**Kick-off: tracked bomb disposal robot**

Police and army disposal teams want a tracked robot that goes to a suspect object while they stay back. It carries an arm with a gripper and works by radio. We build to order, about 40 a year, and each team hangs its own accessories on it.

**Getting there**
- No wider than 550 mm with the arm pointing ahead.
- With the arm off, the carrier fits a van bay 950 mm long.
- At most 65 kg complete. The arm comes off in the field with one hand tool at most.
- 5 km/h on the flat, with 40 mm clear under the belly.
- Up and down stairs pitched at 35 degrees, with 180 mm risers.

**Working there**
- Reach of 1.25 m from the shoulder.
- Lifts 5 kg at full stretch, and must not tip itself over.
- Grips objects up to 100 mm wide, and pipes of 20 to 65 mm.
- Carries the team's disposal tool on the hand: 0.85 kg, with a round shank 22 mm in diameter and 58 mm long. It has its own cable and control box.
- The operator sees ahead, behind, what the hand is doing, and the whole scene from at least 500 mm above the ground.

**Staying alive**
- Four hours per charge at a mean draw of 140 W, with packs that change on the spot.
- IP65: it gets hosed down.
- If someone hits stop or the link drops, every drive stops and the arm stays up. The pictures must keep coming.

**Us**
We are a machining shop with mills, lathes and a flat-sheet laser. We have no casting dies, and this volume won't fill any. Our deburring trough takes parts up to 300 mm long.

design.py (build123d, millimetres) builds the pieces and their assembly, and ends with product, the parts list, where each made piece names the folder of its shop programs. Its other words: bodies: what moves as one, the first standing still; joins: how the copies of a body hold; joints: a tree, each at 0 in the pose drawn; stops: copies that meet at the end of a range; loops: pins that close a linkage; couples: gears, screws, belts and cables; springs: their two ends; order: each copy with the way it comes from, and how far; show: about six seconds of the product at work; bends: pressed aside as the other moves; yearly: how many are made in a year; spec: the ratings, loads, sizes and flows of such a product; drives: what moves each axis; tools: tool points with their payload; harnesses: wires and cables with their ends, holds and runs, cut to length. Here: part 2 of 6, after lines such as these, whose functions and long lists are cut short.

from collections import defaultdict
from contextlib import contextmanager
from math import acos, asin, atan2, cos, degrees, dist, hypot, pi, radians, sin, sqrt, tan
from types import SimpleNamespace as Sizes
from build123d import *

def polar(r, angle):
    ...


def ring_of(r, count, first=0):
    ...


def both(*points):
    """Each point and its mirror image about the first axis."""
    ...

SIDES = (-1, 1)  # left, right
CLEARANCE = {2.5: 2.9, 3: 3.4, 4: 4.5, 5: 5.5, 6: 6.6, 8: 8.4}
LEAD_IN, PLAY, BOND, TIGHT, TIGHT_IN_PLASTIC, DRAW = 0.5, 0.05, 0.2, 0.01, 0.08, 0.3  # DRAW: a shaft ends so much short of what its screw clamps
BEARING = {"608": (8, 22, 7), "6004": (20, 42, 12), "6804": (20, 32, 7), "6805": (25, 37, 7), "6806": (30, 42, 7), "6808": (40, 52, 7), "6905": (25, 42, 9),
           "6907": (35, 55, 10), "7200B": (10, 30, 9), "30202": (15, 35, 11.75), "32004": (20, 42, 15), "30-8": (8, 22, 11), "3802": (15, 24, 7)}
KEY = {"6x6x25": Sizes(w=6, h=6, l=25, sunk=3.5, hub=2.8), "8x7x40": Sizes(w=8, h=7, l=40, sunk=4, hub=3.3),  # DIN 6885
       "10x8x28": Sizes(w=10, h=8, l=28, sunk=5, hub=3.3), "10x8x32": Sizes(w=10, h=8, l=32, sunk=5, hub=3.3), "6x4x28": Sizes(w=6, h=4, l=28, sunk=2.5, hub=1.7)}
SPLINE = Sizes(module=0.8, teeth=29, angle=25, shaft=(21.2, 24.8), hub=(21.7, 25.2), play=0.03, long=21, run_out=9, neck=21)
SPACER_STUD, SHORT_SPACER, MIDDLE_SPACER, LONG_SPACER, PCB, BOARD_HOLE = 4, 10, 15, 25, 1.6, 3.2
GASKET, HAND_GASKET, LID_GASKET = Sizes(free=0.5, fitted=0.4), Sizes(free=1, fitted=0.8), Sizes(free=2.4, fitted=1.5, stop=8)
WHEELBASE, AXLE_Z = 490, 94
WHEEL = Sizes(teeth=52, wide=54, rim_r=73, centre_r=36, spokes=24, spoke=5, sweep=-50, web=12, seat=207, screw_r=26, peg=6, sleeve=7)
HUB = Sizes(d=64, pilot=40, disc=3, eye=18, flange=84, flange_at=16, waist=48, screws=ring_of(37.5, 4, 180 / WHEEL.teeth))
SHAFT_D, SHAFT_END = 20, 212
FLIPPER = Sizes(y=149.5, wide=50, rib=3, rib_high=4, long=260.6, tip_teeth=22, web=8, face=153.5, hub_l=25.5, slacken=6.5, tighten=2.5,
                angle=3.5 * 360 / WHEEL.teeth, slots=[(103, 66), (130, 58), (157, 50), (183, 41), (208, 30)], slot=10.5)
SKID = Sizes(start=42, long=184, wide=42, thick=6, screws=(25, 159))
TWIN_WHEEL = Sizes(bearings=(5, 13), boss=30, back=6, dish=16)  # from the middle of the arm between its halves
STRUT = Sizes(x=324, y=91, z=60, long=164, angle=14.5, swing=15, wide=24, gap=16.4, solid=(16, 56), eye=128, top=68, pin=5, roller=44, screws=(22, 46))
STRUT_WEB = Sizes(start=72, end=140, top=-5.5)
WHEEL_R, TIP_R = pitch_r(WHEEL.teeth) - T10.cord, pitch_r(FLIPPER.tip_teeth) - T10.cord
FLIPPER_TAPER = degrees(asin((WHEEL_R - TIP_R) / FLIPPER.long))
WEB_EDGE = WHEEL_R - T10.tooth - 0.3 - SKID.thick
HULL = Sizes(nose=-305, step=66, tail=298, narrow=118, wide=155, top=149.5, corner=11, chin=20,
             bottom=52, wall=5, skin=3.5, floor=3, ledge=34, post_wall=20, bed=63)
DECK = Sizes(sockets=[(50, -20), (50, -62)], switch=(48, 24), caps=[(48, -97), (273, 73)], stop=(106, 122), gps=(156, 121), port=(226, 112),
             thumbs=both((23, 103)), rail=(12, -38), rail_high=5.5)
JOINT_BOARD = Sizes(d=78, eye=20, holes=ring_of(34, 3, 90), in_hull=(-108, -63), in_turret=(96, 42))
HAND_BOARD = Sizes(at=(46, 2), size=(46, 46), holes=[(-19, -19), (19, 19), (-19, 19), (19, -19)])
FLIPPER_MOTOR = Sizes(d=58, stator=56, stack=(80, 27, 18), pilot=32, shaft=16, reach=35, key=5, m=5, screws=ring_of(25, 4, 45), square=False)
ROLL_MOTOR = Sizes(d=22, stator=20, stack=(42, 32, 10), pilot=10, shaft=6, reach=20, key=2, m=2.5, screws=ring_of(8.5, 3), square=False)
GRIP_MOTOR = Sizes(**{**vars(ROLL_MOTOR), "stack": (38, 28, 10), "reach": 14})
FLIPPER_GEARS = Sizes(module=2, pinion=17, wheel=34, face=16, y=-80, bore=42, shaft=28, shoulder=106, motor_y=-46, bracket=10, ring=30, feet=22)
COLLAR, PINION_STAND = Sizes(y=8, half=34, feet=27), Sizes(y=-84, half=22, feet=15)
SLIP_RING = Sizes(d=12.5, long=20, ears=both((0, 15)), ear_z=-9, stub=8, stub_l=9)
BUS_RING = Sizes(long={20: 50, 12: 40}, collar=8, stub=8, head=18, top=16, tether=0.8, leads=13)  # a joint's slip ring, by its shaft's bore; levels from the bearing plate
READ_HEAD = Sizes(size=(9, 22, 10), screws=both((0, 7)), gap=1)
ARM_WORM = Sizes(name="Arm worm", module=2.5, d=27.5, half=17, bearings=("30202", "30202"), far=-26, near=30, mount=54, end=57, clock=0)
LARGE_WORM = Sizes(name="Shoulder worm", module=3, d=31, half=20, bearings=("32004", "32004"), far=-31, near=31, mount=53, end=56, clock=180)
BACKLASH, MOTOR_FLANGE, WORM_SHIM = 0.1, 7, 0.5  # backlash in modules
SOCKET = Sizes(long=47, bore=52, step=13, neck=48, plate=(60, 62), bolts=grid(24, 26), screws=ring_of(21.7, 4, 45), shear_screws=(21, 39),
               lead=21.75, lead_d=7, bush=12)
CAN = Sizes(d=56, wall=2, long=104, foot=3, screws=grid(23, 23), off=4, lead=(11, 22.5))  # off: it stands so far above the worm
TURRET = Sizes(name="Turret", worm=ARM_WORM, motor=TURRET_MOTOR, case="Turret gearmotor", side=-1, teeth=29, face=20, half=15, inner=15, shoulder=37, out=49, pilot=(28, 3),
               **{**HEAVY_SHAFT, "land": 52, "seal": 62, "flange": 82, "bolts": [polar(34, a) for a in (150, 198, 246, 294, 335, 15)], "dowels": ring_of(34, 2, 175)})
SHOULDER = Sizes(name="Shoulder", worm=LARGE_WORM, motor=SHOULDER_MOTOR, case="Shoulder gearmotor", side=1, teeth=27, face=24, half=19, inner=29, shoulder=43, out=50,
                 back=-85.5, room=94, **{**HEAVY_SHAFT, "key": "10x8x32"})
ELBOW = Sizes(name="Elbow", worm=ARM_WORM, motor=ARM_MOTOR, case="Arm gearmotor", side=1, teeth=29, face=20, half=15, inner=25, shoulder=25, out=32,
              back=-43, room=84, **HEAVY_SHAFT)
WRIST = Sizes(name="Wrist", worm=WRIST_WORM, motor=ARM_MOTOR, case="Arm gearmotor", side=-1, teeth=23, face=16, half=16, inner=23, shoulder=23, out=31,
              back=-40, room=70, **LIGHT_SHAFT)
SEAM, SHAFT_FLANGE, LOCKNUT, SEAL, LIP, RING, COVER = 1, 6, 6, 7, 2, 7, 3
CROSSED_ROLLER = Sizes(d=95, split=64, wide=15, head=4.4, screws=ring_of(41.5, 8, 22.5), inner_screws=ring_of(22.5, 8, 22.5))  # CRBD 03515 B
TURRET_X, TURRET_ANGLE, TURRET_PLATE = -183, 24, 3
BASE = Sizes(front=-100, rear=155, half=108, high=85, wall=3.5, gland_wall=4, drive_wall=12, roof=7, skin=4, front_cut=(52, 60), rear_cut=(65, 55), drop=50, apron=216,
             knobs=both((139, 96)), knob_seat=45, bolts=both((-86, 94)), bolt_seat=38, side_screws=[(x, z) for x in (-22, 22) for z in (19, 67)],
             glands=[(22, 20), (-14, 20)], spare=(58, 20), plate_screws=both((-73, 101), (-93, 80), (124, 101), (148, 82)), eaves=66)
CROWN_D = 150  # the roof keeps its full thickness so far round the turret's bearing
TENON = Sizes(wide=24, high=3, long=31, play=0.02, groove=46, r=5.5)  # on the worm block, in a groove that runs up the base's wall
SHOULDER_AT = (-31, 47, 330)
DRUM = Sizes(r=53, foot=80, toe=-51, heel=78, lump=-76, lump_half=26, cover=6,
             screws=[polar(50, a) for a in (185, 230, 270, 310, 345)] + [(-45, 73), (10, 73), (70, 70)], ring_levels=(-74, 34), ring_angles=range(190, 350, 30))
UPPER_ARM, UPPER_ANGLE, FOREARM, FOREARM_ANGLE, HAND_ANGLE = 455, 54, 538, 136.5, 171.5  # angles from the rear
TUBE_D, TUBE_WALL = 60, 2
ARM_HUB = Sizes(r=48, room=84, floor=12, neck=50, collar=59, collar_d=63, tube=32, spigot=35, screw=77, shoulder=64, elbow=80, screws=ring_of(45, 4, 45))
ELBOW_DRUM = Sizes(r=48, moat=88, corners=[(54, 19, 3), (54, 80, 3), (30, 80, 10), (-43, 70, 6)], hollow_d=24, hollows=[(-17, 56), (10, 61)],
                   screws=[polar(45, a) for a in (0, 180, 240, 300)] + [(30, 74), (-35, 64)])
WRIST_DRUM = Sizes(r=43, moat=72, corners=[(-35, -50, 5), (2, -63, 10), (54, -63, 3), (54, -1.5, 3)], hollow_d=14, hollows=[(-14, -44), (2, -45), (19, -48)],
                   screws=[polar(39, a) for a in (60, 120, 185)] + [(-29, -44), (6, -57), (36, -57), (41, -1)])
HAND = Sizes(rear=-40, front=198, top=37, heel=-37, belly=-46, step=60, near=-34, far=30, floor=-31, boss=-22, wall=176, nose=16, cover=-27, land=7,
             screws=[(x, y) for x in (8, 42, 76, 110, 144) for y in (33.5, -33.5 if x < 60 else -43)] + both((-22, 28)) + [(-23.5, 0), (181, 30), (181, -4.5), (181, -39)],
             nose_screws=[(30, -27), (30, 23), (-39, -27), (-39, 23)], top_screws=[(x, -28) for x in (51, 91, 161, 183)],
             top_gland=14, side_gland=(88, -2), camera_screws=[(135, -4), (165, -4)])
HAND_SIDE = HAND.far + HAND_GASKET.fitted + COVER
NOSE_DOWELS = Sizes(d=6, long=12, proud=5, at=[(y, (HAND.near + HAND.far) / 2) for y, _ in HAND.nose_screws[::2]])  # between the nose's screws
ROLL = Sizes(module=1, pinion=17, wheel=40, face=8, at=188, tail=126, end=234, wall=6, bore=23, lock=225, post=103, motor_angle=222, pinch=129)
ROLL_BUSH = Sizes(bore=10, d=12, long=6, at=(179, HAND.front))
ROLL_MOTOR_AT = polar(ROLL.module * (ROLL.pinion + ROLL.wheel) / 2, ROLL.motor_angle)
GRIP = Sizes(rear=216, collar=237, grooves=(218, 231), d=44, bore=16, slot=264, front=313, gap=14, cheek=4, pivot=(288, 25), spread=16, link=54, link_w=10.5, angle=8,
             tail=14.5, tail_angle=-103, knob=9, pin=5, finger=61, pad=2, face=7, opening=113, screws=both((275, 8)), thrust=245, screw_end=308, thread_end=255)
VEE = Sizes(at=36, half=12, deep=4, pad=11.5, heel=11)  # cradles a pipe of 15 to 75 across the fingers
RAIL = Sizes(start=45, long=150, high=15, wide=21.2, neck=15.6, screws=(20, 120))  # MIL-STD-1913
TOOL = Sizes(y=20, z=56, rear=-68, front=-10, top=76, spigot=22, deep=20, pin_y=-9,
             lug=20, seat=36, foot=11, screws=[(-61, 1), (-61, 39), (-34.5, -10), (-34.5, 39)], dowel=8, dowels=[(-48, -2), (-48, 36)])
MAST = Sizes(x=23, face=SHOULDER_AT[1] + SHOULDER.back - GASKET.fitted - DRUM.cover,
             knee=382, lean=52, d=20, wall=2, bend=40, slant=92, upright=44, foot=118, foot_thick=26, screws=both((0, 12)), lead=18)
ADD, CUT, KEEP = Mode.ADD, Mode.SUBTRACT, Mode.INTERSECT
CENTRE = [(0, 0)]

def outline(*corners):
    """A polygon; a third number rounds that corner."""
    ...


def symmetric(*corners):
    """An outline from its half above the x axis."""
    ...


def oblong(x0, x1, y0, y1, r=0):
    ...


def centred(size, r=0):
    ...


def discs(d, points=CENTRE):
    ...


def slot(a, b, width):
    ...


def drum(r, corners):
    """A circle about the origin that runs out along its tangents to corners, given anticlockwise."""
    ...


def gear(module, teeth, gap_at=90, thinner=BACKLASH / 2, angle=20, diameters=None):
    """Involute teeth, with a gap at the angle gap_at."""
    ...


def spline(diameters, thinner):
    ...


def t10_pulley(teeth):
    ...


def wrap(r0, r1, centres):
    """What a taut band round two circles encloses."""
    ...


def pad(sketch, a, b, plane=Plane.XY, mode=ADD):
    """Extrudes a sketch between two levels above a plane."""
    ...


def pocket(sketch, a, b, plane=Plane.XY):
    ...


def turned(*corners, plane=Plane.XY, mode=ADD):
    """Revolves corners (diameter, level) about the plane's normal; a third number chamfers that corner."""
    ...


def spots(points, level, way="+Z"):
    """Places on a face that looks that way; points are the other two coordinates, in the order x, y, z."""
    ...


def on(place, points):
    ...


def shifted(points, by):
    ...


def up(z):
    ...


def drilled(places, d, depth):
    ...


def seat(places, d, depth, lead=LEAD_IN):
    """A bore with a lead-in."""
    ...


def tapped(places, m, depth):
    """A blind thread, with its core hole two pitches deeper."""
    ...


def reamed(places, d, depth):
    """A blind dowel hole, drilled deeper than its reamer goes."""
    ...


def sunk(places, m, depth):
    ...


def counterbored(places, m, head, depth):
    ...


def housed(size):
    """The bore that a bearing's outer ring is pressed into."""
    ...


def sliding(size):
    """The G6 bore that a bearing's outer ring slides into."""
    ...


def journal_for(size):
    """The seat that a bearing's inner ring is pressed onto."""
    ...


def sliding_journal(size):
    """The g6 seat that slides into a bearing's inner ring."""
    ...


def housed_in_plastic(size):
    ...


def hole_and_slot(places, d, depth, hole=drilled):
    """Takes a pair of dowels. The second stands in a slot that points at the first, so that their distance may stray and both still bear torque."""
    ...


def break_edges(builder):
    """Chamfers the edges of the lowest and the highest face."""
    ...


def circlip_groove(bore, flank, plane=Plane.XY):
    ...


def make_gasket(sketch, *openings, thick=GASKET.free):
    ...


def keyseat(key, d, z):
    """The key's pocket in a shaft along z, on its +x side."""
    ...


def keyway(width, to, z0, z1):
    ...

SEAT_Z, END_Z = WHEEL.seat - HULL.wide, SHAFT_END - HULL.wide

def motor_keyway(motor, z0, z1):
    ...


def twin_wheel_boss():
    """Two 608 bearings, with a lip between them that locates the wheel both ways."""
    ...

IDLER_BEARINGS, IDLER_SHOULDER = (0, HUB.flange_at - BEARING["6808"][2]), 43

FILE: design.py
def make_hub_spacer():
    """Stands between the inner rings in a front hub"""
    start, end = BEARING["6004"][2], END_Z - BEARING["6804"][2]
    return make_round((SHAFT_D + BOND, start, 0.3), (24, start), (24, end), (SHAFT_D + BOND, end, 0.3))


def skid_place(side):
    """A skid's place on an edge of the flipper frame: x along the edge, z out of it."""
    angle = side * (90 - FLIPPER_TAPER)
    return Location(Plane((*polar(WEB_EDGE, angle), -FLIPPER.web / 2), x_dir=(*polar(1, -side * FLIPPER_TAPER), 0), z_dir=(*polar(1, angle), 0))) * Pos(SKID.start, 0, 0)


def make_flipper_frame(broached=True):
    """The tip's axle is clamped in a slot, where it tensions the belt."""
    heel = skid_place(1).position
    journal, shoulder = BEARING["6808"][0] - 0.02, HUB.flange_at - FLIPPER.hub_l
    with BuildPart() as p:
        pad(wrap(WEB_EDGE, WEB_EDGE - WHEEL_R + TIP_R, FLIPPER.long), -FLIPPER.web, 0)
        pad(symmetric((2 * FLIPPER.long, WEB_EDGE), (heel.X, WEB_EDGE), (-26, 18, 16)), -FLIPPER.web, 0, mode=KEEP)
        with BuildSketch():
            for x, long in FLIPPER.slots:
                half = (long - FLIPPER.slot) / 2
                SlotArc(Edge.make_three_point_arc((x + half / 6, -half), (x, 0), (x + half / 6, half)), FLIPPER.slot)
        extrude(amount=-FLIPPER.web, mode=CUT)
        pocket(discs(32, both((48, 21))), -FLIPPER.web, 0)
        break_edges(p)
        turned((0, -FLIPPER.hub_l), (journal, -FLIPPER.hub_l, LEAD_IN), (journal, shoulder), (IDLER_SHOULDER, shoulder), (IDLER_SHOULDER, 0), (0, 0))
        seat(spots(CENTRE, -FLIPPER.hub_l, "-Z"), SPLINE.hub[0], FLIPPER.hub_l)
        if broached:
            pocket(spline((SPLINE.shaft[0], SPLINE.hub[1]), 0), -FLIPPER.hub_l, 0)
        pocket(slot((FLIPPER.long - FLIPPER.slacken, 0), (FLIPPER.long + FLIPPER.tighten, 0), 8.1), -FLIPPER.web, 0)
        tapped([skid_place(side) * Pos(x, 0, 0) for side in SIDES for x in SKID.screws], 4, 7.5)
    return p.part


def make_flipper_skid():
    with BuildPart() as p:
        pad(outline((0, 0), (SKID.long, 0), (SKID.long, 2), (SKID.long - 12, SKID.thick), (12, SKID.thick), (0, 2)), -SKID.wide / 2, SKID.wide / 2, Plane.XZ)
        sunk(spots([(x, 0) for x in SKID.screws], SKID.thick), 4, SKID.thick)
    return p.part


def make_root_pulley():
    with BuildPart() as p:
        pad(t10_pulley(WHEEL.teeth), 0, HUB.flange_at)
        turned((HUB.flange + 4, 0), (2 * WHEEL.rim_r, 0), (2 * WHEEL.rim_r, HUB.flange_at - 6), (HUB.flange + 4, HUB.flange_at - 6), mode=CUT)
        pocket(discs(22, ring_of(59, 10)), 0, HUB.flange_at)
        seat(spots(CENTRE, HUB.flange_at), HUB.d + 0.3, HUB.flange_at)
        counterbored(spots(ring_of(hypot(*HUB.screws[0]), len(HUB.screws)), 0, "-Z"), 4, 6, HUB.flange_at)
    return p.part


def make_root_idler():
    """Carries the inner side of the flipper's belt, as the root pulley does the outer"""
    _, d, wide = BEARING["6808"]
    with BuildPart() as p:
        pad(t10_pulley(WHEEL.teeth), 0, HUB.flange_at)
        turned((d + 10, 0), (2 * WHEEL.rim_r, 0), (2 * WHEEL.rim_r, HUB.flange_at - 6), (d + 10, HUB.flange_at - 6), mode=CUT)
        pocket(discs(28, ring_of(53, 8)), 0, HUB.flange_at)
        seat(spots(CENTRE, 0, "-Z") + spots(CENTRE, HUB.flange_at), housed_in_plastic("6808"), wide)
        pocket(discs(d - 2.5), 0, HUB.flange_at)
    return p.part


def make_tip_pulley():
    """Half of a flipper's tip pulley; z runs from the middle of the belt."""
    face = FLIPPER.wide / 2 - FLIPPER.rib - 0.5
    with BuildPart() as p:
        pad(t10_pulley(FLIPPER.tip_teeth), TWIN_WHEEL.back, face)
        pocket(discs(54), TWIN_WHEEL.dish, face)
        pocket(discs(10, ring_of(21, 5)), 9, TWIN_WHEEL.dish)
        twin_wheel_boss()
    return p.part


def make_flipper_gear():
    g = FLIPPER_GEARS
    with BuildPart() as p:
        pad(gear(g.module, g.wheel, gap_at=0), 0, g.face)
        seat(spots(CENTRE, g.face), g.bore, g.face)
    return p.part


def pinion_teeth(gears, motor, z0, z1, ends):
    pad(gear(gears.module, gears.pinion, gap_at=180), z0, z1)
    seat(spots(CENTRE, ends[0], "-Z"), motor.shaft, ends[1] - ends[0])
    motor_keyway(motor, *ends)


# From the gearmotor's face
FLIPPER_PINION = Sizes(teeth=[FLIPPER_GEARS.motor_y - FLIPPER_GEARS.y + z for z in (-FLIPPER_GEARS.face - 1, 1)],
                       bearings=(FLIPPER_GEARS.bracket - BEARING["6805"][2], FLIPPER_GEARS.motor_y - PINION_STAND.y), end_play=0.4)


def make_flipper_pinion():
    """Runs between two bearings of its own, so that the gearmotor gives only torque. Both are pressed onto it on the bench;
    their outer rings then slide into the bracket and the stand, whose shoulders locate it one way each."""
    d, wide, (near, far) = journal_for("6805"), BEARING["6805"][2], FLIPPER_PINION.bearings
    with BuildPart() as p:
        turned((0, near), (d, near, LEAD_IN), (d, near + wide), (d + 3, near + wide), (d + 3, far), (d, far), (d, far + wide, LEAD_IN), (0, far + wide))
        pinion_teeth(FLIPPER_GEARS, FLIPPER_MOTOR, *FLIPPER_PINION.teeth, (near, far + wide))
    return p.part


def motor_stand(half, feet):
    thick, low = FLIPPER_GEARS.bracket, HULL.bed - AXLE_Z
    pad(outline((-half, low), (half, low), (half, half, 14), (-half, half, 14)), 0, thick)
    tapped(spots([(side * feet, thick / 2) for side in SIDES], low, "-Y"), 6, 10.5)


def make_flipper_motor_bracket():
    thick = FLIPPER_GEARS.bracket
    with BuildPart() as p:
        motor_stand(30, FLIPPER_GEARS.feet)
        seat(spots(CENTRE, 0, "-Z"), FLIPPER_MOTOR.pilot, thick)
        seat(spots(CENTRE, thick), sliding("6805"), BEARING["6805"][2])
        counterbored(spots(FLIPPER_MOTOR.screws, thick), 5, 5, thick)
    return p.part


def make_pinion_stand():
    _, d, wide = BEARING["6805"]
    with BuildPart() as p:
        motor_stand(PINION_STAND.half, PINION_STAND.feet)
        seat(spots(CENTRE, 0, "-Z"), sliding("6805"), wide + FLIPPER_PINION.end_play)
        pocket(discs(d - 4), 0, FLIPPER_GEARS.bracket)
    return p.part


def make_flipper_motor_collar():
    """Steadies the far end of the gearhead against shocks"""
    with BuildPart() as p:
        motor_stand(COLLAR.half, COLLAR.feet)
        seat(spots(CENTRE, FLIPPER_GEARS.bracket), FLIPPER_MOTOR.d + 2 * PLAY, FLIPPER_GEARS.bracket)
    return p.part


# ================================================================ tail struts: x to the rear from the pivot, y up
BRACKET_BACK, BRACKET_SPINE = HULL.tail - STRUT.x, 12


def make_strut_bracket():
    spine = BRACKET_BACK + BRACKET_SPINE
    with BuildPart() as p:
        pad(outline((BRACKET_BACK, -8), (8, -8, 7), (8, 8, 7), (spine, 10, 5.5), (spine, STRUT.top - 10, 5.5), (8, STRUT.top - 8, 7), (8, STRUT.top + 8, 7),
                    (BRACKET_BACK, STRUT.top + 8)), -8, 8)
        pocket(oblong(-8, 9, STRUT.top - 12, STRUT.top + 9), -3.7, 3.7)
        drilled(spots(CENTRE, 8), STRUT.pin + 0.1, 16)
        drilled(spots([(0, STRUT.top)], 8), STRUT.pin, 16)
        drilled(spots([(y, 0) for y in STRUT.screws], spine, "+X"), CLEARANCE[5], BRACKET_SPINE)
    return p.part


def make_strut():
    """A web under the damper ties the long fork's cheeks together as far as the roller; rain drains through the window ahead of it."""
    half, cheek, web, beyond = STRUT.wide / 2, STRUT.gap / 2, STRUT_WEB, STRUT.long + 30
    with BuildPart() as p:
        pad(wrap(10, 6.5, STRUT.long), -half, half)
        pocket(oblong(STRUT.solid[1], beyond, -cheek, cheek, 5.5), -half, -web.top, Plane.XZ)
        for x0, x1 in ((-30, STRUT.solid[0]), (STRUT.solid[1], web.start), (web.end, beyond)):
            pocket(oblong(x0, x1, -cheek, cheek, 5.5), -half, half, Plane.XZ)
        drilled(spots([(0, 0), (STRUT.eye, 0), (STRUT.long, 0)], half), STRUT.pin, STRUT.wide)
    return p.part


def make_tail_roller():
    with BuildPart() as p:
        turned((STRUT.pin + 0.1, -8), (STRUT.roller, -8), (STRUT.roller, 8), (STRUT.pin + 0.1, 8))
        fillet(p.edges().filter_by(GeomType.CIRCLE).sort_by(SortBy.RADIUS)[-2:], 5)
    return p.part


# ================================================================ worm joints: z along the joint, the motor toward +x
def centres(joint):
    return (joint.worm.module * joint.teeth + joint.worm.d) / 2


def wheel_d(joint):
    return joint.worm.module * (joint.teeth + 3)


def chamber_d(joint):
    return wheel_d(joint) + 2


def lip_d(joint):
    return BEARING[joint.bearing][1] - 3


def motor_place(joint):
    """On the face that the motor's flange is screwed to: z toward the motor, y toward the joint's cover."""
    return Location(Plane((joint.worm.mount, joint.side * centres(joint), 0), x_dir=(0, -1, 0), z_dir=(1, 0, 0)))


def head_place(joint):
    """The foot of the encoder's read head."""
    angle, level = (0, -joint.inner - 1) if joint is TURRET else (-90 * joint.side, -joint.inner)
    return Rot(0, 0, angle) * Pos(joint.nut / 2 + 3 + READ_HEAD.gap + READ_HEAD.size[0] / 2, 0, level) * Rot(180, 0, 0)


def key_level(joint):
    """A key ends flush with the wheel's back."""
    return KEY[joint.key].l / 2 - joint.half


def plate_screws(joint, r):
    """Radial screws, through the drum into the rim of the bearing plate."""
    level = -(joint.half + joint.inner) / 2
    return [Rot(0, 0, joint.side * angle) * spots([(0, level)], r, "+X")[0] for angle in (200, 270, 320)]


def tie_radius(joint):
    return (joint.nut + 6 + joint.room) / 4


def tie_place(joint):
    """On the bearing plate, where the wires are tied before they reach the slip ring."""
    return Rot(0, 0, joint.side * 95) * Pos(tie_radius(joint), 0, -joint.inner) * Rot(180, 0, 90)


def ring_place(joint):
    """The slip ring's: z away from the bearing plate, x toward the post of its tether."""
    return Rot(0, 0, -35 if joint is TURRET else 0) * up(-joint.inner) * Rot(180, 0, 0)


def tether_post(joint):
    return ring_place(joint) * Pos(joint.tether, 0)


def make_worm(joint):
    worm, motor, lead = joint.worm, joint.motor, pi * joint.worm.module
    far, near = worm.bearings
    far_d, near_d, far_wide = sliding_journal(far), journal_for(near), BEARING[far][2]
    tip, root, floor = worm.d + 2 * worm.module, worm.d - 2.4 * worm.module, worm.mount + MOTOR_FLANGE - motor.reach - 1
    neck = root - 0.3
    collar = [(neck, worm.near - 3), (near_d + 5, worm.near - 3), (near_d + 5, worm.near)]
    flank = [(d / 2, lead / 4 + (d - worm.d) / 2 * tan(radians(20))) for d in (tip + 1, root)]
    with BuildPart() as groove:
        with BuildLine():
            Helix(lead, lead, worm.d / 2)
        sweep(Plane.XZ * symmetric(*flank), is_frenet=True)
    with BuildPart() as p:
        turned((0, worm.far), (neck, worm.far), (neck, -worm.half), (tip, -worm.half, 2), (tip, worm.half, 2), (neck, worm.half), collar[0], (0, worm.near - 3))
        for turn in range(-4, 3):
            with Locations((0, 0, (turn + 0.5) * lead)):
                add(groove.part, mode=CUT)
        turned((0, worm.far - far_wide), (far_d, worm.far - far_wide, LEAD_IN), (far_d, worm.far), (0, worm.far))
        turned((0, worm.near - 3), *collar[1:], (near_d, worm.near), (near_d, worm.end, LEAD_IN), (motor.shaft, worm.end, LEAD_IN), (motor.shaft, floor), (0, floor))
        motor_keyway(motor, floor, worm.end)
    return p.part


def worm_gap(joint, z):
    """The gap that the worm's thread, rolled like a rack, sweeps out in one plane of its wheel."""
    module, worm_r, r = joint.worm.module, joint.worm.d / 2, joint.worm.module * joint.teeth / 2
    crest, foot = worm_r + 1.2 * module, max(worm_r - 1.2 * module, abs(z))
    thread_radii = [foot + (crest - foot) * k / 60 for k in range(61)]

    def height(q):
        return centres(joint) - sqrt(q * q - z * z)

    def swept(radius, q, way, flank):
        x = way * sqrt(radius ** 2 - height(q) ** 2)
        along = flank * (module * (pi / 4 + BACKLASH / 2) - (q - worm_r) * tan(radians(20))) - module / 2 * asin(z / q)
        return degrees(atan2(x, height(q)) - (x - along) / r)

    radii = [height(crest) + 0.01 + (wheel_d(joint) / 2 + 0.3 - height(crest)) * k / 5 for k in range(6)]
    with BuildSketch(Plane.XY.offset(z)) as s:
        with BuildLine():
            flanks = [Spline(*[polar(radius, 90 - flank * max(flank * swept(radius, q, way, flank) for q in thread_radii if height(q) <= radius for way in SIDES))
                               for radius in radii]) for flank in SIDES]
            for end in (0, 1):
                Line(flanks[0] @ end, flanks[1] @ end)
        make_face()
    return s.sketch


def make_worm_wheel(joint):
    """Its throat wraps round the worm, so that the flanks touch along lines."""
    key, half = KEY[joint.key], joint.face / 2
    with BuildPart() as gap:
        loft([worm_gap(joint, (half + 0.2) * k / 2) for k in range(-2, 3)])
    with BuildPart() as p:
        pad(discs(wheel_d(joint)), -half, half)
        Torus(centres(joint), joint.worm.d / 2 - joint.worm.module, mode=CUT)
        with PolarLocations(0, joint.teeth):
            add(gap.part, mode=CUT)
        for side in SIDES:
            pocket(discs(joint.worm.module * (joint.teeth - 5.5)), side * half / 2, side * half)
        turned((0, -joint.half), (joint.hub, -joint.half, LEAD_IN), (joint.hub, joint.half, LEAD_IN), (0, joint.half))
        seat(spots(CENTRE, joint.half), joint.d + 0.04, 2 * joint.half)  # F7, to slide over the bearing seat
        keyway(key.w, joint.d / 2 + key.hub, -joint.half, joint.half)
    return p.part


def make_joint_shaft(joint):
    """Hollow for the slip ring; the tail has a fine thread for the shaft nut. The turret's is bolted to the inner ring of its bearing."""
    tail, flange = -joint.inner - LOCKNUT - 1, joint.out + SEAM
    top = flange + SHAFT_FLANGE
    mouth = [(joint.pilot[0] - PLAY, top), (joint.pilot[0] - PLAY, top + joint.pilot[1], LEAD_IN), (joint.bore, top + joint.pilot[1], 1)] if joint is TURRET else [(joint.bore, top, 1)]
    if joint in (SHOULDER, ELBOW):
        beyond = tail + BUS_RING.long[joint.bore] + 2
        mouth = [(joint.bore + 6, top, 1), (joint.bore + 6, beyond), (joint.bore, beyond)]
    with BuildPart() as p:
        turned((joint.bore, tail, 1), (joint.d, tail, 1), (joint.d, joint.shoulder), (joint.land, joint.shoulder, 0.3), (joint.land, flange),
               (joint.flange, flange), (joint.flange, top, LEAD_IN), *mouth)
        drilled(spots(joint.dowels, top), joint.dowel, SHAFT_FLANGE)
        if joint is TURRET:
            sunk(spots(joint.bolts, flange, "-Z"), joint.m, SHAFT_FLANGE)
            tapped(spots(CROSSED_ROLLER.inner_screws, joint.shoulder, "-Z"), 4, 11)
        else:
            drilled(spots(joint.bolts, top), joint.m, SHAFT_FLANGE)
        keyseat(KEY[joint.key], joint.d, key_level(joint))
    return p.part


def make_turret_shaft():
    return make_joint_shaft(TURRET)


def make_shoulder_shaft():
    return make_joint_shaft(SHOULDER)


def make_elbow_shaft():
    return make_joint_shaft(ELBOW)


def make_wrist_shaft():
    return make_joint_shaft(WRIST)


def make_shaft_nut(joint):
    """Is tightened with a four-pin socket, and carries the encoder's ring."""
    with BuildPart() as p:
        turned((joint.d, 0), (joint.nut, 0, 0.3), (joint.nut, LOCKNUT, 0.3), (joint.d, LOCKNUT))
        drilled(spots(ring_of((joint.d + joint.nut) / 4, 4), 0, "-Z"), 2.2, LOCKNUT)
    return p.part


def make_shaft_nut_m35():
    return make_shaft_nut(ELBOW)


def make_shaft_nut_m20():
    return make_shaft_nut(WRIST)


def make_spacer_ring():
    with BuildPart() as p:
        turned((35.1, 0, 0.3), (42, 0, 0.3), (42, RING, 0.3), (35.1, RING, 0.3))
    return p.part


def make_bearing_plate(joint):
    """Shuts the gear's chamber, and carries the second bearing, the read head and the slip ring's tether."""
    d, lip, boss = housed(joint.bearing), LIP - joint.half, BEARING[joint.bearing][1] + 6
    with BuildPart() as p:
        turned((lip_d(joint), lip), (boss, lip), (boss, -joint.half), (joint.room - PLAY, -joint.half, 0.3), (joint.room - PLAY, -joint.inner, 0.3),
               (d, -joint.inner, LEAD_IN), (d, -joint.half), (lip_d(joint), -joint.half))
        tapped(plate_screws(joint, joint.room / 2), 3, 7.5)
        drilled(on(head_place(joint), READ_HEAD.screws), 3, joint.inner)
        tapped([tether_post(joint)], 3, SPACER_STUD + 0.3)
        if joint is SHOULDER:
            tapped(spots(JOINT_BOARD.holes, -joint.inner, "-Z"), 3, 6)
    return p.part


def make_shoulder_bearing_plate():
    return make_bearing_plate(SHOULDER)


def make_elbow_bearing_plate():
    return make_bearing_plate(ELBOW)


def make_wrist_bearing_plate():
    return make_bearing_plate(WRIST)


def worm_seats(joint):
    far, near = joint.worm.bearings
    return [housed(far), sliding(near)]


def worm_bore(joint):
    """The far bearing is pressed down to the floor; the near one slides in with the worm, and a shim preloads both."""
    worm, face = joint.worm, motor_place(joint)
    far, near = worm.bearings
    depth = worm.mount - worm.far + BEARING[far][2]
    seat([face], sliding(near), worm.mount - worm.near + 1)
    drilled([face], housed(far), depth)
    drilled([face], BEARING[far][1] - 5, depth + 1)
    if worm is LARGE_WORM:
        tapped(on(face * Pos(CAN.off, 0), CAN.screws), 4, 7.5)
    else:
        tapped(on(face, SOCKET.screws), 4, 10.5)


def gear_case(joint, r):
    """The chamber of the worm wheel, the seat of the output bearing and its seal, and the room behind the cover."""
    floor = joint.shoulder - BEARING[joint.bearing][2]
    seat(spots(CENTRE, joint.back, "-Z"), joint.room, -joint.half - joint.back)
    pocket(discs(chamber_d(joint)), joint.back, joint.face / 2 + 1 if joint is SHOULDER else floor - 3)
    seat(spots(CENTRE, joint.out), housed(joint.bearing), joint.out - floor)
    pocket(discs(lip_d(joint)), 0, floor)
    sunk(plate_screws(joint, r), 3, r - joint.room / 2 + 1)
    worm_bore(joint)


def lead_way(joint):
    y = joint.side * centres(joint)
    return slot((14, 0.5 * y), (42, y), 14)


def make_tube_joint_housing(joint, shape):
    with BuildPart() as p:
        pad(drum(shape.r, shape.corners), joint.back, joint.out)
        gear_case(joint, shape.r)
        pocket(discs(shape.hollow_d, shape.hollows), joint.back, -20)
        pocket(discs(shape.moat) - discs(joint.seal + 9), 20, joint.out)  # behind the next link
        pocket(lead_way(joint), joint.back, SOCKET.lead_d / 2 - SOCKET.lead - 0.5)
        tapped(on(motor_place(joint), SOCKET.bolts), 4, 10)
        drilled(on(motor_place(joint), [(0, SOCKET.lead)]), SOCKET.lead_d, 7)
        tapped(spots(shape.screws, joint.back, "-Z"), 3, 6)
    return p.part


def make_elbow_housing():
    return make_tube_joint_housing(ELBOW, ELBOW_DRUM)


def make_wrist_housing():
    return make_tube_joint_housing(WRIST, WRIST_DRUM)


def make_cover(sketch, screws, thick=COVER):
    with BuildPart() as p:
        pad(sketch, 0, thick)
        drilled(spots(screws, thick), CLEARANCE[3], thick)
    return p.part


def make_elbow_cover():
    return make_cover(drum(ELBOW_DRUM.r, ELBOW_DRUM.corners), ELBOW_DRUM.screws)


def make_wrist_cover():
    return make_cover(drum(WRIST_DRUM.r, WRIST_DRUM.corners), WRIST_DRUM.screws)


def make_elbow_gasket():
    return make_gasket(drum(ELBOW_DRUM.r, ELBOW_DRUM.corners), discs(ELBOW.room), lead_way(ELBOW), discs(CLEARANCE[3], ELBOW_DRUM.screws))


def make_wrist_gasket():
    return make_gasket(drum(WRIST_DRUM.r, WRIST_DRUM.corners), discs(WRIST.room), lead_way(WRIST), discs(CLEARANCE[3], WRIST_DRUM.screws))


def motor_nose(joint):
    """The pilot that enters the worm's bore and preloads its bearings through a shim, and the holes for the gearmotor."""
    worm = joint.worm
    _, d, wide = BEARING[worm.bearings[1]]
    end = worm.near + wide + WORM_SHIM - worm.mount
    turned((0, end), (d - PLAY, end, 0.3), (d - PLAY, 0), (0, 0))
    seat(spots(CENTRE, MOTOR_FLANGE), joint.motor.pilot, MOTOR_FLANGE - end)
    counterbored(spots(joint.motor.screws, end, "-Z"), 3, 3.5 - end, MOTOR_FLANGE - end)


def make_motor_flange():
    with BuildPart() as p:
        turned((0, 0), (SOCKET.bore - PLAY, 0), (SOCKET.bore - PLAY, MOTOR_FLANGE, 0.3), (0, MOTOR_FLANGE))
        motor_nose(ELBOW)
        drilled(spots(SOCKET.screws, MOTOR_FLANGE), CLEARANCE[4], MOTOR_FLANGE)
        drilled(spots([(0, SOCKET.lead)], MOTOR_FLANGE), SOCKET.lead_d, MOTOR_FLANGE)
    return p.part


def make_tube_flange():
    """Is bonded into the tube, where four fitted screws clock it and can carry the whole moment. It is bolted to the next joint from outside,
    so that the joint comes off with its motor."""
    spigot = TUBE_D - 2 * TUBE_WALL - BOND
    with BuildPart() as p:
        pad(centred(SOCKET.plate, 5), 0, MOTOR_FLANGE)
        turned((0, 0), (spigot, 0), (spigot, SOCKET.long, LEAD_IN), (0, SOCKET.long))
        seat(spots(CENTRE, 0, "-Z"), SOCKET.bore, SOCKET.step)
        seat(spots(CENTRE, SOCKET.long), SOCKET.neck, SOCKET.long)
        pocket(discs(21, [(0, 15)]), 0, SOCKET.long)  # the loom's way past the motor
        drilled(spots(SOCKET.bolts, MOTOR_FLANGE), CLEARANCE[4], MOTOR_FLANGE)
        for side, way in zip(SIDES, ("-X", "+X")):
            drilled(spots([(0, z) for z in SOCKET.shear_screws], side * spigot / 2, way), 4, 5)
    return p.part


def can_square():
    return oblong(-CAN.d / 2, CAN.d / 2, -CAN.d / 2, CAN.d / 2, 5)


def make_shoulder_motor_flange():
    with BuildPart() as p:
        pad(Pos(CAN.off, 0) * can_square(), 0, MOTOR_FLANGE)
        motor_nose(SHOULDER)
        drilled(spots(shifted(CAN.screws, (CAN.off, 0)), MOTOR_FLANGE), CLEARANCE[4], MOTOR_FLANGE)
        drilled(spots([CAN.lead], MOTOR_FLANGE), SOCKET.lead_d, MOTOR_FLANGE)
    return p.part


def make_shoulder_motor_can():
    with BuildPart() as p:
        turned((0, 0), (CAN.d - 0.4, 0), (CAN.d - 0.4, CAN.long, 2), (0, CAN.long))
        pad(can_square(), 0, CAN.foot)
        pocket(discs(CAN.d - 2 * CAN.wall), 0, CAN.long - 2 * CAN.wall - 1)
        pocket(discs(CAN.d - 4 * CAN.wall), 0, CAN.long - CAN.wall - 1)
        drilled(spots(CAN.screws, CAN.foot), CLEARANCE[4], CAN.foot)
    return p.part


# ================================================================ turret and shoulder
WORM_PLANE = BASE.high - TURRET.out
TURRET_BOARD_PLACE = Pos(*JOINT_BOARD.in_turret, BASE.high - BASE.roof) * Rot(180, 0, 0)


def base_facets():
    """The planes of the four slanted corners."""
    planes = []
    for x, (along, across), way in ((BASE.front, BASE.front_cut, -1), (BASE.rear, BASE.rear_cut, 1)):
        planes += [Plane((x, side * BASE.half, BASE.high - BASE.drop), z_dir=(way / along, side / across, 1 / BASE.drop)) for side in SIDES]
    return planes


def base_room(front_cut, rear_cut, board_pad=False):
    """The inside of the base, less its corners; the wall that carries the worm block is thicker"""
    front, rear, side, r = BASE.front + BASE.wall, BASE.rear - BASE.gland_wall, BASE.half - BASE.wall, HULL.corner
    x0, x1, y0, y1, thick = BASE.front + front_cut[0], BASE.rear - rear_cut[0], BASE.half - front_cut[1], BASE.half - rear_cut[1], BASE.drive_wall - BASE.half
    corner = [(rear, 0), (60, 0), (60, side)] if board_pad else [(rear, y1), (x1, side)]
    return outline(*[(x, y, r) for x, y in (*corner, (x0, side), (front, y0), (front, -y0), (x0 - 7, thick), (38, thick), (52, -side), (x1, -side), (rear, -y1))])


def roof_recess():
    """Where the roof is thinned: clear of the board, and of the crown that carries the arm's moment"""
    with BuildSketch() as s:
        add(base_room(BASE.front_cut, BASE.rear_cut, board_pad=True))
        Circle(CROWN_D / 2, mode=CUT)
        fillet(s.vertices().sort_by_distance((0, 0, 0))[:2], HULL.corner)
    return s.sketch

def make_turret_base():
    ceiling, ring, wall = BASE.high - BASE.roof, WORM_PLANE + TURRET.shoulder, BASE.drive_wall - BASE.half
    with BuildPart() as p:
        pad(oblong(BASE.front, BASE.rear, -BASE.half, BASE.half, 5), 0, BASE.high)
        for facet in base_facets():
            split(bisect_by=facet, keep=Keep.BOTTOM)
        pocket(base_room(BASE.front_cut, BASE.rear_cut), 0, ceiling)
        pocket(roof_recess(), 0, BASE.high - BASE.skin)
        pocket(base_room((36, 40), (47, 40)), 0, BASE.eaves)
        pocket(Pos(0, wall) * centred((TENON.wide, 2 * (TENON.high + TENON.r)), TENON.r), 0, TENON.groove)
        pad(discs(CROSSED_ROLLER.d + 8), ring - 2, BASE.high)
        seat(spots(CENTRE, ring - 2, "-Z"), CROSSED_ROLLER.d, 2)
        tapped(spots(CROSSED_ROLLER.screws, ring, "-Z"), 4, 7.5)
        seat(spots(CENTRE, BASE.high), TURRET.seal, SEAL)
        pocket(discs(TURRET.land + 4), ring, BASE.high)
        pocket(discs(CROSSED_ROLLER.split + 4), ring, ring + 1)
        tapped(on(TURRET_BOARD_PLACE, JOINT_BOARD.holes), 3, SPACER_STUD + 0.3)
        sunk(spots(BASE.side_screws, -BASE.half, "-Y"), 5, BASE.drive_wall)
        drilled(spots([BASE.glands[0], BASE.spare], BASE.rear, "+X"), 12, 20)  # M12 x 1.5
        drilled(spots(BASE.glands[1:], BASE.rear, "+X"), 16, 20)  # M16 x 1.5
        drilled(spots(BASE.knobs, BASE.high), 18, BASE.high - BASE.knob_seat)
        drilled(spots(BASE.knobs, BASE.high), CLEARANCE[6], BASE.high)
        counterbored(spots(BASE.bolts, BASE.high), 6, BASE.high - BASE.bolt_seat, BASE.high)
        tapped(spots(BASE.plate_screws, 0, "-Z"), 3, 8)
    return p.part


APRON_THUMBS = shifted(DECK.thumbs, (-TURRET_X, 0))
DECK_RAIL_SCREWS = both((0, 40))


def make_turret_plate():
    with BuildPart() as p:
        pad(oblong(BASE.front - 2, BASE.apron, -BASE.half - 5, BASE.half + 5, 6), 0, TURRET_PLATE)
        break_edges(p)
        drilled(spots(BASE.knobs + BASE.bolts + APRON_THUMBS, TURRET_PLATE), CLEARANCE[6], TURRET_PLATE)
        drilled(spots(shifted(DECK_RAIL_SCREWS, (DECK.rail[0] - TURRET_X, DECK.rail[1])), TURRET_PLATE), 3, TURRET_PLATE)
        sunk(spots(BASE.plate_screws, 0, "-Z"), 3, TURRET_PLATE)
    return p.part


def make_deck_rail():
    with BuildPart() as p:
        pad(oblong(-7, 7, -53, 53, 4), 0, DECK.rail_high)
        for y in (-20, 20):
            pocket(slot((0, y - 10), (0, y + 10), 5.5), 0, DECK.rail_high)
        drilled(spots(DECK_RAIL_SCREWS, DECK.rail_high), CLEARANCE[3], DECK.rail_high)
    return p.part


BLOCK_HALF, BLOCK_SHELF = 20.5, -11


def make_turret_worm_block():
    """Hangs on the base's side wall, and holds the turret's worm and the read head. Its tenon takes the worm's thrust both ways"""
    wall, face, low, tenon = BASE.drive_wall - BASE.half, TURRET.worm.mount, -BLOCK_HALF - 2.5, (TENON.wide - TENON.play) / 2
    with BuildPart() as p:
        pad(outline((-32, wall), (32, wall), (32, -80, 12), (face, -71), (face, -29), (-42, -29), (-42, -71), (-32, -80, 12)), -BLOCK_HALF, BLOCK_HALF)
        pad(oblong(-32, 32, wall, wall + 13.5), low, 37)
        pad(oblong(-tenon, tenon, wall - TENON.high, wall), low, low + TENON.long)
        pad(outline((0, -29), (face, -29), (face, 14), (0, 14)), -TURRET.inner - 1, BLOCK_SHELF)
        pocket(discs(chamber_d(TURRET)), BLOCK_SHELF, BLOCK_HALF)
        pocket(discs(TURRET.nut + 12), -BLOCK_HALF, BLOCK_HALF)
        worm_bore(TURRET)
        tapped(spots([(x, z - WORM_PLANE) for x, z in BASE.side_screws], wall, "-Y"), 5, 9.5)
        drilled(on(head_place(TURRET), READ_HEAD.screws) + [tether_post(TURRET)], 3, 6)
        drilled([tether_post(TURRET) * up(1)], 8, 1)
    return p.part


DRUM_CORNERS = [(DRUM.heel, DRUM.foot - 18, 8), (DRUM.heel, DRUM.foot), (DRUM.toe, DRUM.foot)]
TURRET_IN_DRUM = (-SHOULDER_AT[0], -SHOULDER_AT[1])
DRUM_RING_SCREWS = [[Rot(0, 0, angle) * place for place in spots([(0, z) for z in DRUM.ring_levels], DRUM.r, "+X")] for angle in DRUM.ring_angles]
CABLE_WAY = ((20, 28), (TURRET_IN_DRUM[0], 48), 24)


def make_shoulder_housing():
    """x to the rear, y down."""
    foot = spots([TURRET_IN_DRUM], DRUM.foot, "+Y")
    with BuildPart() as p:
        pad(drum(DRUM.r, [(DRUM.r, DRUM.foot), (DRUM.toe, DRUM.foot)]), SHOULDER.back, SHOULDER.out)
        pad(drum(DRUM.r, DRUM_CORNERS), SHOULDER.back, -CAN.d / 2 - 4)
        pad(outline((-45, 12), (-45, DRUM.foot), (DRUM.lump, DRUM.foot, 4), (DRUM.lump, 32, 13), (-52.5, 32, 10.3), (-52.5, 12)), -DRUM.lump_half, DRUM.lump_half)
        gear_case(SHOULDER, DRUM.r)
        pocket(slot(*CABLE_WAY), SHOULDER.back, -22.5)
        pocket(discs(22, [(58, 51)]), SHOULDER.back, -36)
        pocket(oblong(-45, -9, SHOULDER.back + 12, -24, 7), -DRUM.foot, -DRUM.r + 3, Plane.XZ)
        pocket(oblong(DRUM.lump + 4, -51, 4 - DRUM.lump_half, DRUM.lump_half - 4, 9), -DRUM.foot, -40, Plane.XZ)
        pocket(oblong(-45, 38, 24, SHOULDER.out - 5, 9), -DRUM.foot, -35, Plane.XZ)
        pocket(discs(90) - discs(64), 20, SHOULDER.out)  # behind the hub; it drains through the foot
        drilled(foot, TURRET.bore, 30)
        seat(foot, TURRET.pilot[0], TURRET.pilot[1] + LEAD_IN)
        hole_and_slot(spots(shifted(TURRET.dowels, TURRET_IN_DRUM), DRUM.foot, "+Y"), TURRET.dowel, SHAFT_FLANGE + 1)
        tapped(spots(shifted(TURRET.bolts, TURRET_IN_DRUM), DRUM.foot, "+Y"), TURRET.m, 12)
        drilled(on(motor_place(SHOULDER), [CAN.lead]), SOCKET.lead_d, 22)
        tapped(spots(DRUM.screws, SHOULDER.back, "-Z"), 3, 7)
        drilled(sum(DRUM_RING_SCREWS, []), 3, 9)
    return p.part


MAST_FOOT_AT = (MAST.x - MAST.foot * cos(radians(MAST.lean)), MAST.knee - MAST.foot * sin(radians(MAST.lean)))


def make_shoulder_cover():
    foot = Pos(MAST_FOOT_AT[0] - SHOULDER_AT[0], SHOULDER_AT[2] - MAST_FOOT_AT[1], DRUM.cover) * Rot(0, 0, -MAST.lean)
    with BuildPart() as p:
        add(make_cover(drum(DRUM.r, DRUM_CORNERS), DRUM.screws, DRUM.cover))
        drilled(on(foot, MAST.screws), 6, DRUM.cover)
        drilled(on(foot, [(MAST.lead, 0)]), 12.5, DRUM.cover)
    return p.part


def make_shoulder_gasket():
    return make_gasket(drum(DRUM.r, DRUM_CORNERS), discs(SHOULDER.room), slot(*CABLE_WAY), discs(CLEARANCE[3], DRUM.screws))


# ================================================================ links: x along the tube
TUBE_SCREWS = [Location(Plane((ARM_HUB.screw, y, z), x_dir=(1, 0, 0), z_dir=(0, y, z))) for y, z in ring_of(TUBE_D / 2, 3, 90)]


def hub_outline():
    return drum(ARM_HUB.r, [(ARM_HUB.neck, side * (TUBE_D / 2 + 2)) for side in SIDES])


def make_arm_hub(wide):
    """Bolts to a joint's shaft, takes the tube on its spigot, and houses the next joint's driver."""
    spigot, end = TUBE_D - 2 * TUBE_WALL - BOND, ARM_HUB.collar + ARM_HUB.spigot
    with BuildPart() as p:
        pad(hub_outline(), 0, wide)
        turned((0, ARM_HUB.neck), (ARM_HUB.collar_d, ARM_HUB.neck), (ARM_HUB.collar_d, ARM_HUB.collar), (spigot, ARM_HUB.collar), (spigot, end, 1), (0, end),
               plane=Plane.YZ.shift_origin((0, 0, ARM_HUB.tube)))
        pocket(discs(ARM_HUB.room), ARM_HUB.floor, wide)
        seat(spots(CENTRE, 0, "-Z"), ELBOW.flange + PLAY, SHAFT_FLANGE)
        pocket(discs(ELBOW.bore + 2), 0, ARM_HUB.floor)
        drilled(spots(ELBOW.bolts, ARM_HUB.floor), CLEARANCE[ELBOW.m], ARM_HUB.floor)
        hole_and_slot(spots(ELBOW.dowels, ARM_HUB.floor), ELBOW.dowel, ARM_HUB.floor)
        drilled(spots([(0, ARM_HUB.tube)], end, "+X"), SOCKET.neck, end - ARM_HUB.neck)
        drilled(spots([(0, ARM_HUB.tube + 6)], end, "+X"), 25, end - 30)
        drilled([Pos(0, 0, ARM_HUB.tube) * place for place in TUBE_SCREWS], 4, 12)
        tapped(spots(JOINT_BOARD.holes, ARM_HUB.floor), 3, SPACER_STUD + 0.3)
        tapped(spots(ARM_HUB.screws, wide), 3, 6)
    return p.part


def make_shoulder_hub():
    return make_arm_hub(ARM_HUB.shoulder)


def make_elbow_hub():
    return make_arm_hub(ARM_HUB.elbow)


def make_hub_cap():
    return make_cover(hub_outline(), ARM_HUB.screws)


def make_hub_gasket():
    return make_gasket(hub_outline(), discs(ARM_HUB.room), discs(CLEARANCE[3], ARM_HUB.screws))


def tube_end(link):
    return link - ARM_WORM.mount - MOTOR_FLANGE


def shear_screws(link):
    """At a tube's outer end, on the two sides that its bending pulls and pushes."""
    places = [(link - ARM_WORM.mount - z, 0) for z in SOCKET.shear_screws]
    return [spots(places, side * TUBE_D / 2, way) for side, way in zip(SIDES, ("-Y", "+Y"))]


def make_tube(link):
    with BuildPart() as p:
        pad(discs(TUBE_D), ARM_HUB.collar, tube_end(link), Plane.YZ)
        pocket(discs(TUBE_D - 2 * TUBE_WALL), ARM_HUB.collar, tube_end(link), Plane.YZ)
        drilled(TUBE_SCREWS, CLEARANCE[4], 2 * TUBE_WALL)
        drilled(sum(shear_screws(link), []), 4.1, 2 * TUBE_WALL)
    return p.part


def make_upper_arm_tube():
    return make_tube(UPPER_ARM)


def make_forearm_tube():
    return make_tube(FOREARM)


# ================================================================ hand
ROLL_MOTOR_PLACE = Location(Plane((HAND.wall, *ROLL_MOTOR_AT), x_dir=(0, 1, 0), z_dir=(-1, 0, 0))) * Rot(0, 0, -ROLL.motor_angle)
POST_SCREWS = both((ROLL.post + 5, 5))


def hand_outline(rear=HAND.rear, r=20):
    return outline((HAND.front, HAND.belly), (HAND.front, HAND.top), (rear, HAND.top, r), (rear, HAND.heel, r),
                   (HAND.step - 10, HAND.heel, 11), (HAND.step, HAND.belly, 4))


def tool_lug():
    """Takes the tool's weight and recoil straight into the housing, behind the cover"""
    return outline((0, HAND.heel), (0, HAND.top), (-12, HAND.top, 11), (-24, 45, 4), (TOOL.rear, 45, 4), (TOOL.rear, -12, 4), (-32, HAND.heel, 8))


def hand_room():
    rear = HAND.cover + HAND.land
    return outline((HAND.wall, HAND.belly + 6, 8.5), (HAND.wall, HAND.top - 7, 8.5), (rear, HAND.top - 7, 12), (rear, HAND.heel + 7, 12),
                   (HAND.step - 6, HAND.heel + 7, 6), (HAND.step + 6, HAND.belly + 6, 9))


def make_hand_housing():
    _, d, wide = BEARING["6806"]
    shoulder, bush = ROLL.at - 2, ROLL_BUSH.at[0]
    with BuildPart() as p:
        pad(hand_outline(), HAND.near, HAND.far)
        pad(tool_lug(), TOOL.lug, TOOL.seat)
        pocket(oblong(HAND.cover - LEAD_IN, HAND.front, HAND.belly, -HAND.belly), HAND.far, TOOL.seat)
        pocket(hand_room(), HAND.boss, HAND.far)
        pocket(oblong(95, HAND.wall, HAND.belly + 6, HAND.top - 7, 8.5), HAND.floor, HAND.boss)
        pocket(oblong(32, 110, -11, 15, 8.5), HAND.floor, HAND.boss)
        pocket(oblong(71, 110, -20, HAND.top - 7, 8.5), HAND.floor, HAND.boss)
        pocket(oblong(69, HAND.wall, ROLL_MOTOR_AT[0] - 12, ROLL_MOTOR_AT[0] + 12, 8.5), HAND.floor, HAND.boss)  # the roll motor's way in
        seat(spots(CENTRE, HAND.near, "-Z"), WRIST.flange + PLAY, SHAFT_FLANGE)
        drilled(spots(CENTRE, HAND.near, "-Z"), WRIST.bore + 2, HAND.boss - HAND.near)
        drilled(spots(WRIST.bolts, HAND.boss), CLEARANCE[WRIST.m], HAND.boss - HAND.near)
        hole_and_slot(spots(WRIST.dowels, HAND.boss), WRIST.dowel, HAND.boss - HAND.near)
        pocket(discs(46), shoulder, HAND.front, Plane.YZ)
        pocket(discs(23, [ROLL_MOTOR_AT]), bush + ROLL_BUSH.long, HAND.front, Plane.YZ)
        pocket(discs(ROLL_BUSH.d, [ROLL_MOTOR_AT]), bush, shoulder, Plane.YZ)
        pocket(discs(housed("6806")), shoulder - wide, shoulder, Plane.YZ)
        pocket(discs(d - 6), HAND.wall, shoulder, Plane.YZ)
        pocket(discs(ROLL_MOTOR.pilot, [ROLL_MOTOR_AT]), HAND.wall, shoulder, Plane.YZ)
        drilled(roll_motor_screws(shoulder - HAND.wall), CLEARANCE[2.5], shoulder - HAND.wall)
        tapped(spots(HAND.nose_screws, HAND.front, "+X"), 4, 9.5)
        reamed(spots(NOSE_DOWELS.at, HAND.front, "+X"), NOSE_DOWELS.d, NOSE_DOWELS.long - NOSE_DOWELS.proud + LEAD_IN)
        tapped(spots(HAND.screws, HAND.far) + spots(shifted(HAND_BOARD.holes, HAND_BOARD.at), HAND.boss), 3, 6)
        tapped(spots(TOOL.screws, TOOL.seat), 6, 11)
        seat(spots(TOOL.dowels, TOOL.seat), TOOL.dowel, SHAFT_FLANGE + 1)
        drilled(spots([(RAIL.start + x, 0) for x in RAIL.screws], HAND.top, "+Y"), 4, 7)
        drilled(spots([(HAND.top_gland, 0)], HAND.top, "+Y"), 8, 7)
        tapped(spots(HAND.top_screws, HAND.top, "+Y"), 3, 4.8)
        drilled(spots([HAND.side_gland], HAND.near, "-Z"), 8, HAND.boss - HAND.near)
        drilled(spots(HAND.camera_screws, HAND.near, "-Z"), CLEARANCE[3], HAND.floor - HAND.near)
        sunk(spots(POST_SCREWS, HAND.near, "-Z"), 3, HAND.floor - HAND.near)
    return p.part


def roll_motor_screws(ahead):
    return [place * Pos(0, 0, -ahead) * Rot(180, 0, 0) for place in on(ROLL_MOTOR_PLACE, ROLL_MOTOR.screws)]


def make_hand_cover():
    return make_cover(hand_outline(HAND.cover, 3), HAND.screws)


def make_hand_gasket():
    """Soft sheet, squeezed by a fifth; the cover bows 0.01 between its screws."""
    return make_gasket(hand_outline(HAND.cover, 3), hand_room(), discs(CLEARANCE[3], HAND.screws), thick=HAND_GASKET.free)


def make_hand_nose():
    """z forward from the hand's front face. Two dowels keep its bearing and its bush in line with the housing's, and take their side load."""
    _, d, wide = BEARING["6806"]
    with BuildPart() as p:
        pad(oblong(HAND.belly, HAND.top, HAND.near, HAND_SIDE, 4), 0, 8)
        pad(discs(50), 8, HAND.nose)
        seat(spots(CENTRE, 0, "-Z"), housed("6806"), wide)
        seat(spots(CENTRE, HAND.nose), d, SEAL)
        pocket(discs(d - 4), 0, HAND.nose)
        drilled(spots([ROLL_MOTOR_AT], 0, "-Z"), ROLL_BUSH.d, ROLL_BUSH.long)
        hole_and_slot(spots(NOSE_DOWELS.at, 0, "-Z"), NOSE_DOWELS.d, NOSE_DOWELS.proud + LEAD_IN, reamed)
        counterbored(spots(HAND.nose_screws, 8), 4, 4, 8)
    return p.part


def make_roll_spindle():
    """Houses the gripper's gearmotor; z forward from the wrist"""
    d, _, wide = BEARING["6806"]
    rear, front = ROLL.at - 2, ROLL.at + ROLL.face + 2
    with BuildPart() as p:
        turned((0, ROLL.tail), (d - 3, ROLL.tail, LEAD_IN), (d - 3, rear - wide - 1), (d, rear - wide - 1, LEAD_IN), (d, rear), (d + 3, rear), (d + 3, front), (d, front),
               (d, ROLL.end, 1), (0, ROLL.end))
        pad(gear(ROLL.module, ROLL.wheel, gap_at=ROLL.motor_angle), ROLL.at, ROLL.at + ROLL.face)
        seat(spots(CENTRE, ROLL.tail, "-Z"), ROLL.bore, ROLL.end - ROLL.wall - ROLL.tail)
        drilled(spots(CENTRE, ROLL.end), GRIP_MOTOR.pilot, ROLL.wall)
        counterbored(spots(GRIP_MOTOR.screws, ROLL.end), 2.5, 3, ROLL.wall)
        drilled(spots([(0, ROLL.lock)], d / 2, "+Y") + spots([(0, ROLL.lock)], -d / 2, "-Y"), 5.1, 2.5)
        drilled(spots([(0, ROLL.pinch)], d / 2, "+Y"), 3, d / 2)
    return p.part


ROLL_PINION_ENDS = (ROLL_BUSH.at[0] + LEAD_IN, ROLL_BUSH.at[1] + ROLL_BUSH.long - LEAD_IN)
ROLL_JOURNAL = Sizes(d=ROLL_BUSH.bore - 0.04, shoulders=(ROLL_BUSH.at[0] + ROLL_BUSH.long + 0.1, ROLL_BUSH.at[1] - 0.1))


def make_roll_pinion():
    """Runs between two bushes, so that the gearmotor gives only torque"""
    (start, end), (rear, front), d = ROLL_PINION_ENDS, ROLL_JOURNAL.shoulders, ROLL_JOURNAL.d
    with BuildPart() as p:
        turned((0, start), (d, start, 0.3), (d, rear), (11.5, rear), (11.5, front), (d, front), (d, end, 0.3), (0, end))
        pinion_teeth(ROLL, ROLL_MOTOR, ROLL.at, ROLL.at + ROLL.face, ROLL_PINION_ENDS)
    return p.part


def make_spindle_plug():
    """Centres the slip ring's rotor in the spindle, whose set screw holds both"""
    with BuildPart() as p:
        turned((SLIP_RING.stub + BOND, -2), (27, -2), (27, 0), (ROLL.bore - BOND, 0), (ROLL.bore - BOND, 6, LEAD_IN), (SLIP_RING.stub + BOND, 6))
        drilled(spots([(0, ROLL.pinch - ROLL.tail)], ROLL.bore / 2, "+Y"), CLEARANCE[3], ROLL.bore / 2)
    return p.part


def make_slip_ring_post():
    """The slip ring slides into it with the spindle, and a set screw keeps its case from turning"""
    with BuildPart() as p:
        pad(oblong(ROLL.post, ROLL.post + 10, -9, 9), HAND.floor, 14)
        seat(spots(CENTRE, ROLL.post + 10, "+X"), SLIP_RING.d + BOND, 10)
        drilled(spots([(ROLL.post + 5, 0)], 14), 3, 14)
        tapped(spots(POST_SCREWS, HAND.floor, "-Z"), 3, 8)
    return p.part


def make_gripper_body():
    d, thrust, thrust_w = BEARING["6806"][0], housed("30-8"), BEARING["30-8"][2]
    half = GRIP.gap / 2 + GRIP.cheek
    with BuildPart() as p:
        turned((d + PLAY, GRIP.rear, LEAD_IN), (GRIP.d - 2, GRIP.rear, 1), (GRIP.d - 2, GRIP.collar), (GRIP.d, GRIP.collar, LEAD_IN), (GRIP.d, GRIP.front),
               (GRIP.bore, GRIP.front), (GRIP.bore, GRIP.thrust + thrust_w), (thrust, GRIP.thrust + thrust_w), (thrust, ROLL.end, LEAD_IN), (d + PLAY, ROLL.end), plane=Plane.YZ)
        circlip_groove(BEARING["30-8"][1], GRIP.thrust, Plane.YZ)
        for x in GRIP.grooves:
            pocket(discs(GRIP.d) - discs(GRIP.d - 3), x, x + 2, Plane.YZ)
        pocket(oblong(GRIP.slot - 4, GRIP.front + 10, -half, half, 5.5), -GRIP.d, GRIP.d, Plane.XZ)
        for side, way in zip(SIDES, ("-Z", "+Z")):
            pocket(outline((GRIP.slot - 4, side * 23), (GRIP.front, side * (half + 2)), (GRIP.front, side * 23)), -GRIP.d, GRIP.d, Plane.XZ)
            drilled(spots([(ROLL.lock, 0)], side * GRIP.d / 2, way), 5, 10)
            counterbored(spots(GRIP.screws, side * GRIP.d / 2, way), 4, 6.8, GRIP.d / 2 - half)
    return p.part


GRIP_PIVOTS = both(GRIP.pivot, (GRIP.pivot[0], GRIP.pivot[1] + GRIP.spread))


def make_gripper_cheek():
    with BuildPart() as p:
        pad(symmetric((GRIP.front, 22, 4), (GRIP.pivot[0] + 8, 48, 5), (GRIP.pivot[0] - 8, 48, 5), (GRIP.slot + 2, 26, 4)), 0, GRIP.cheek)
        drilled(spots(GRIP_PIVOTS, GRIP.cheek), GRIP.pin, GRIP.cheek)
        drilled(spots(GRIP.screws, GRIP.cheek), 4, GRIP.cheek)
    return p.part


LINK_HALF = GRIP.gap / 2 - 0.15


def make_link(driven):
    with BuildPart() as p:
        with BuildSketch() as s:
            add(slot((0, 0), (GRIP.link, 0), GRIP.link_w))
            if driven:
                knob = polar(GRIP.tail, GRIP.tail_angle)
                add(slot((0, 0), knob, 5.4))
                add(discs(GRIP.knob - 0.1, [knob]))
                fillet([v for v in s.vertices() if -GRIP.tail < v.Y < -3 and v.X < 5], 2.6)
        extrude(amount=LINK_HALF, both=True)
        drilled(spots([(0, 0), (GRIP.link, 0)], LINK_HALF), GRIP.pin + 0.1, 2 * LINK_HALF)
        drilled(spots([(GRIP.link * k / 4, 0) for k in (2, 3)], LINK_HALF), 3.5, 2 * LINK_HALF)
    return p.part


def make_inner_link():
    return make_link(True)


def make_outer_link():
    return make_link(False)


def make_finger():
    half, face = GRIP.gap / 2 + GRIP.cheek, GRIP.pad - GRIP.face
    with BuildPart() as p:
        pad(outline((-8, face, 3), (VEE.at - VEE.half, face), (VEE.at, face + VEE.deep, 5.5), (VEE.at + VEE.half, face), (GRIP.finger, face), (GRIP.finger, face + 4),
                    (15, GRIP.spread + 6, 8), (-8, GRIP.spread + 6, 4)), -half, half)
        pocket(oblong(-9, 7, face - 1, GRIP.spread + 7), -GRIP.gap / 2, GRIP.gap / 2)
        drilled(spots([(0, 0), (0, GRIP.spread)], half), GRIP.pin, 2 * half)
        drilled(spots([(22, 7), (35, 5)], half), 4.5, 2 * half)
    return p.part
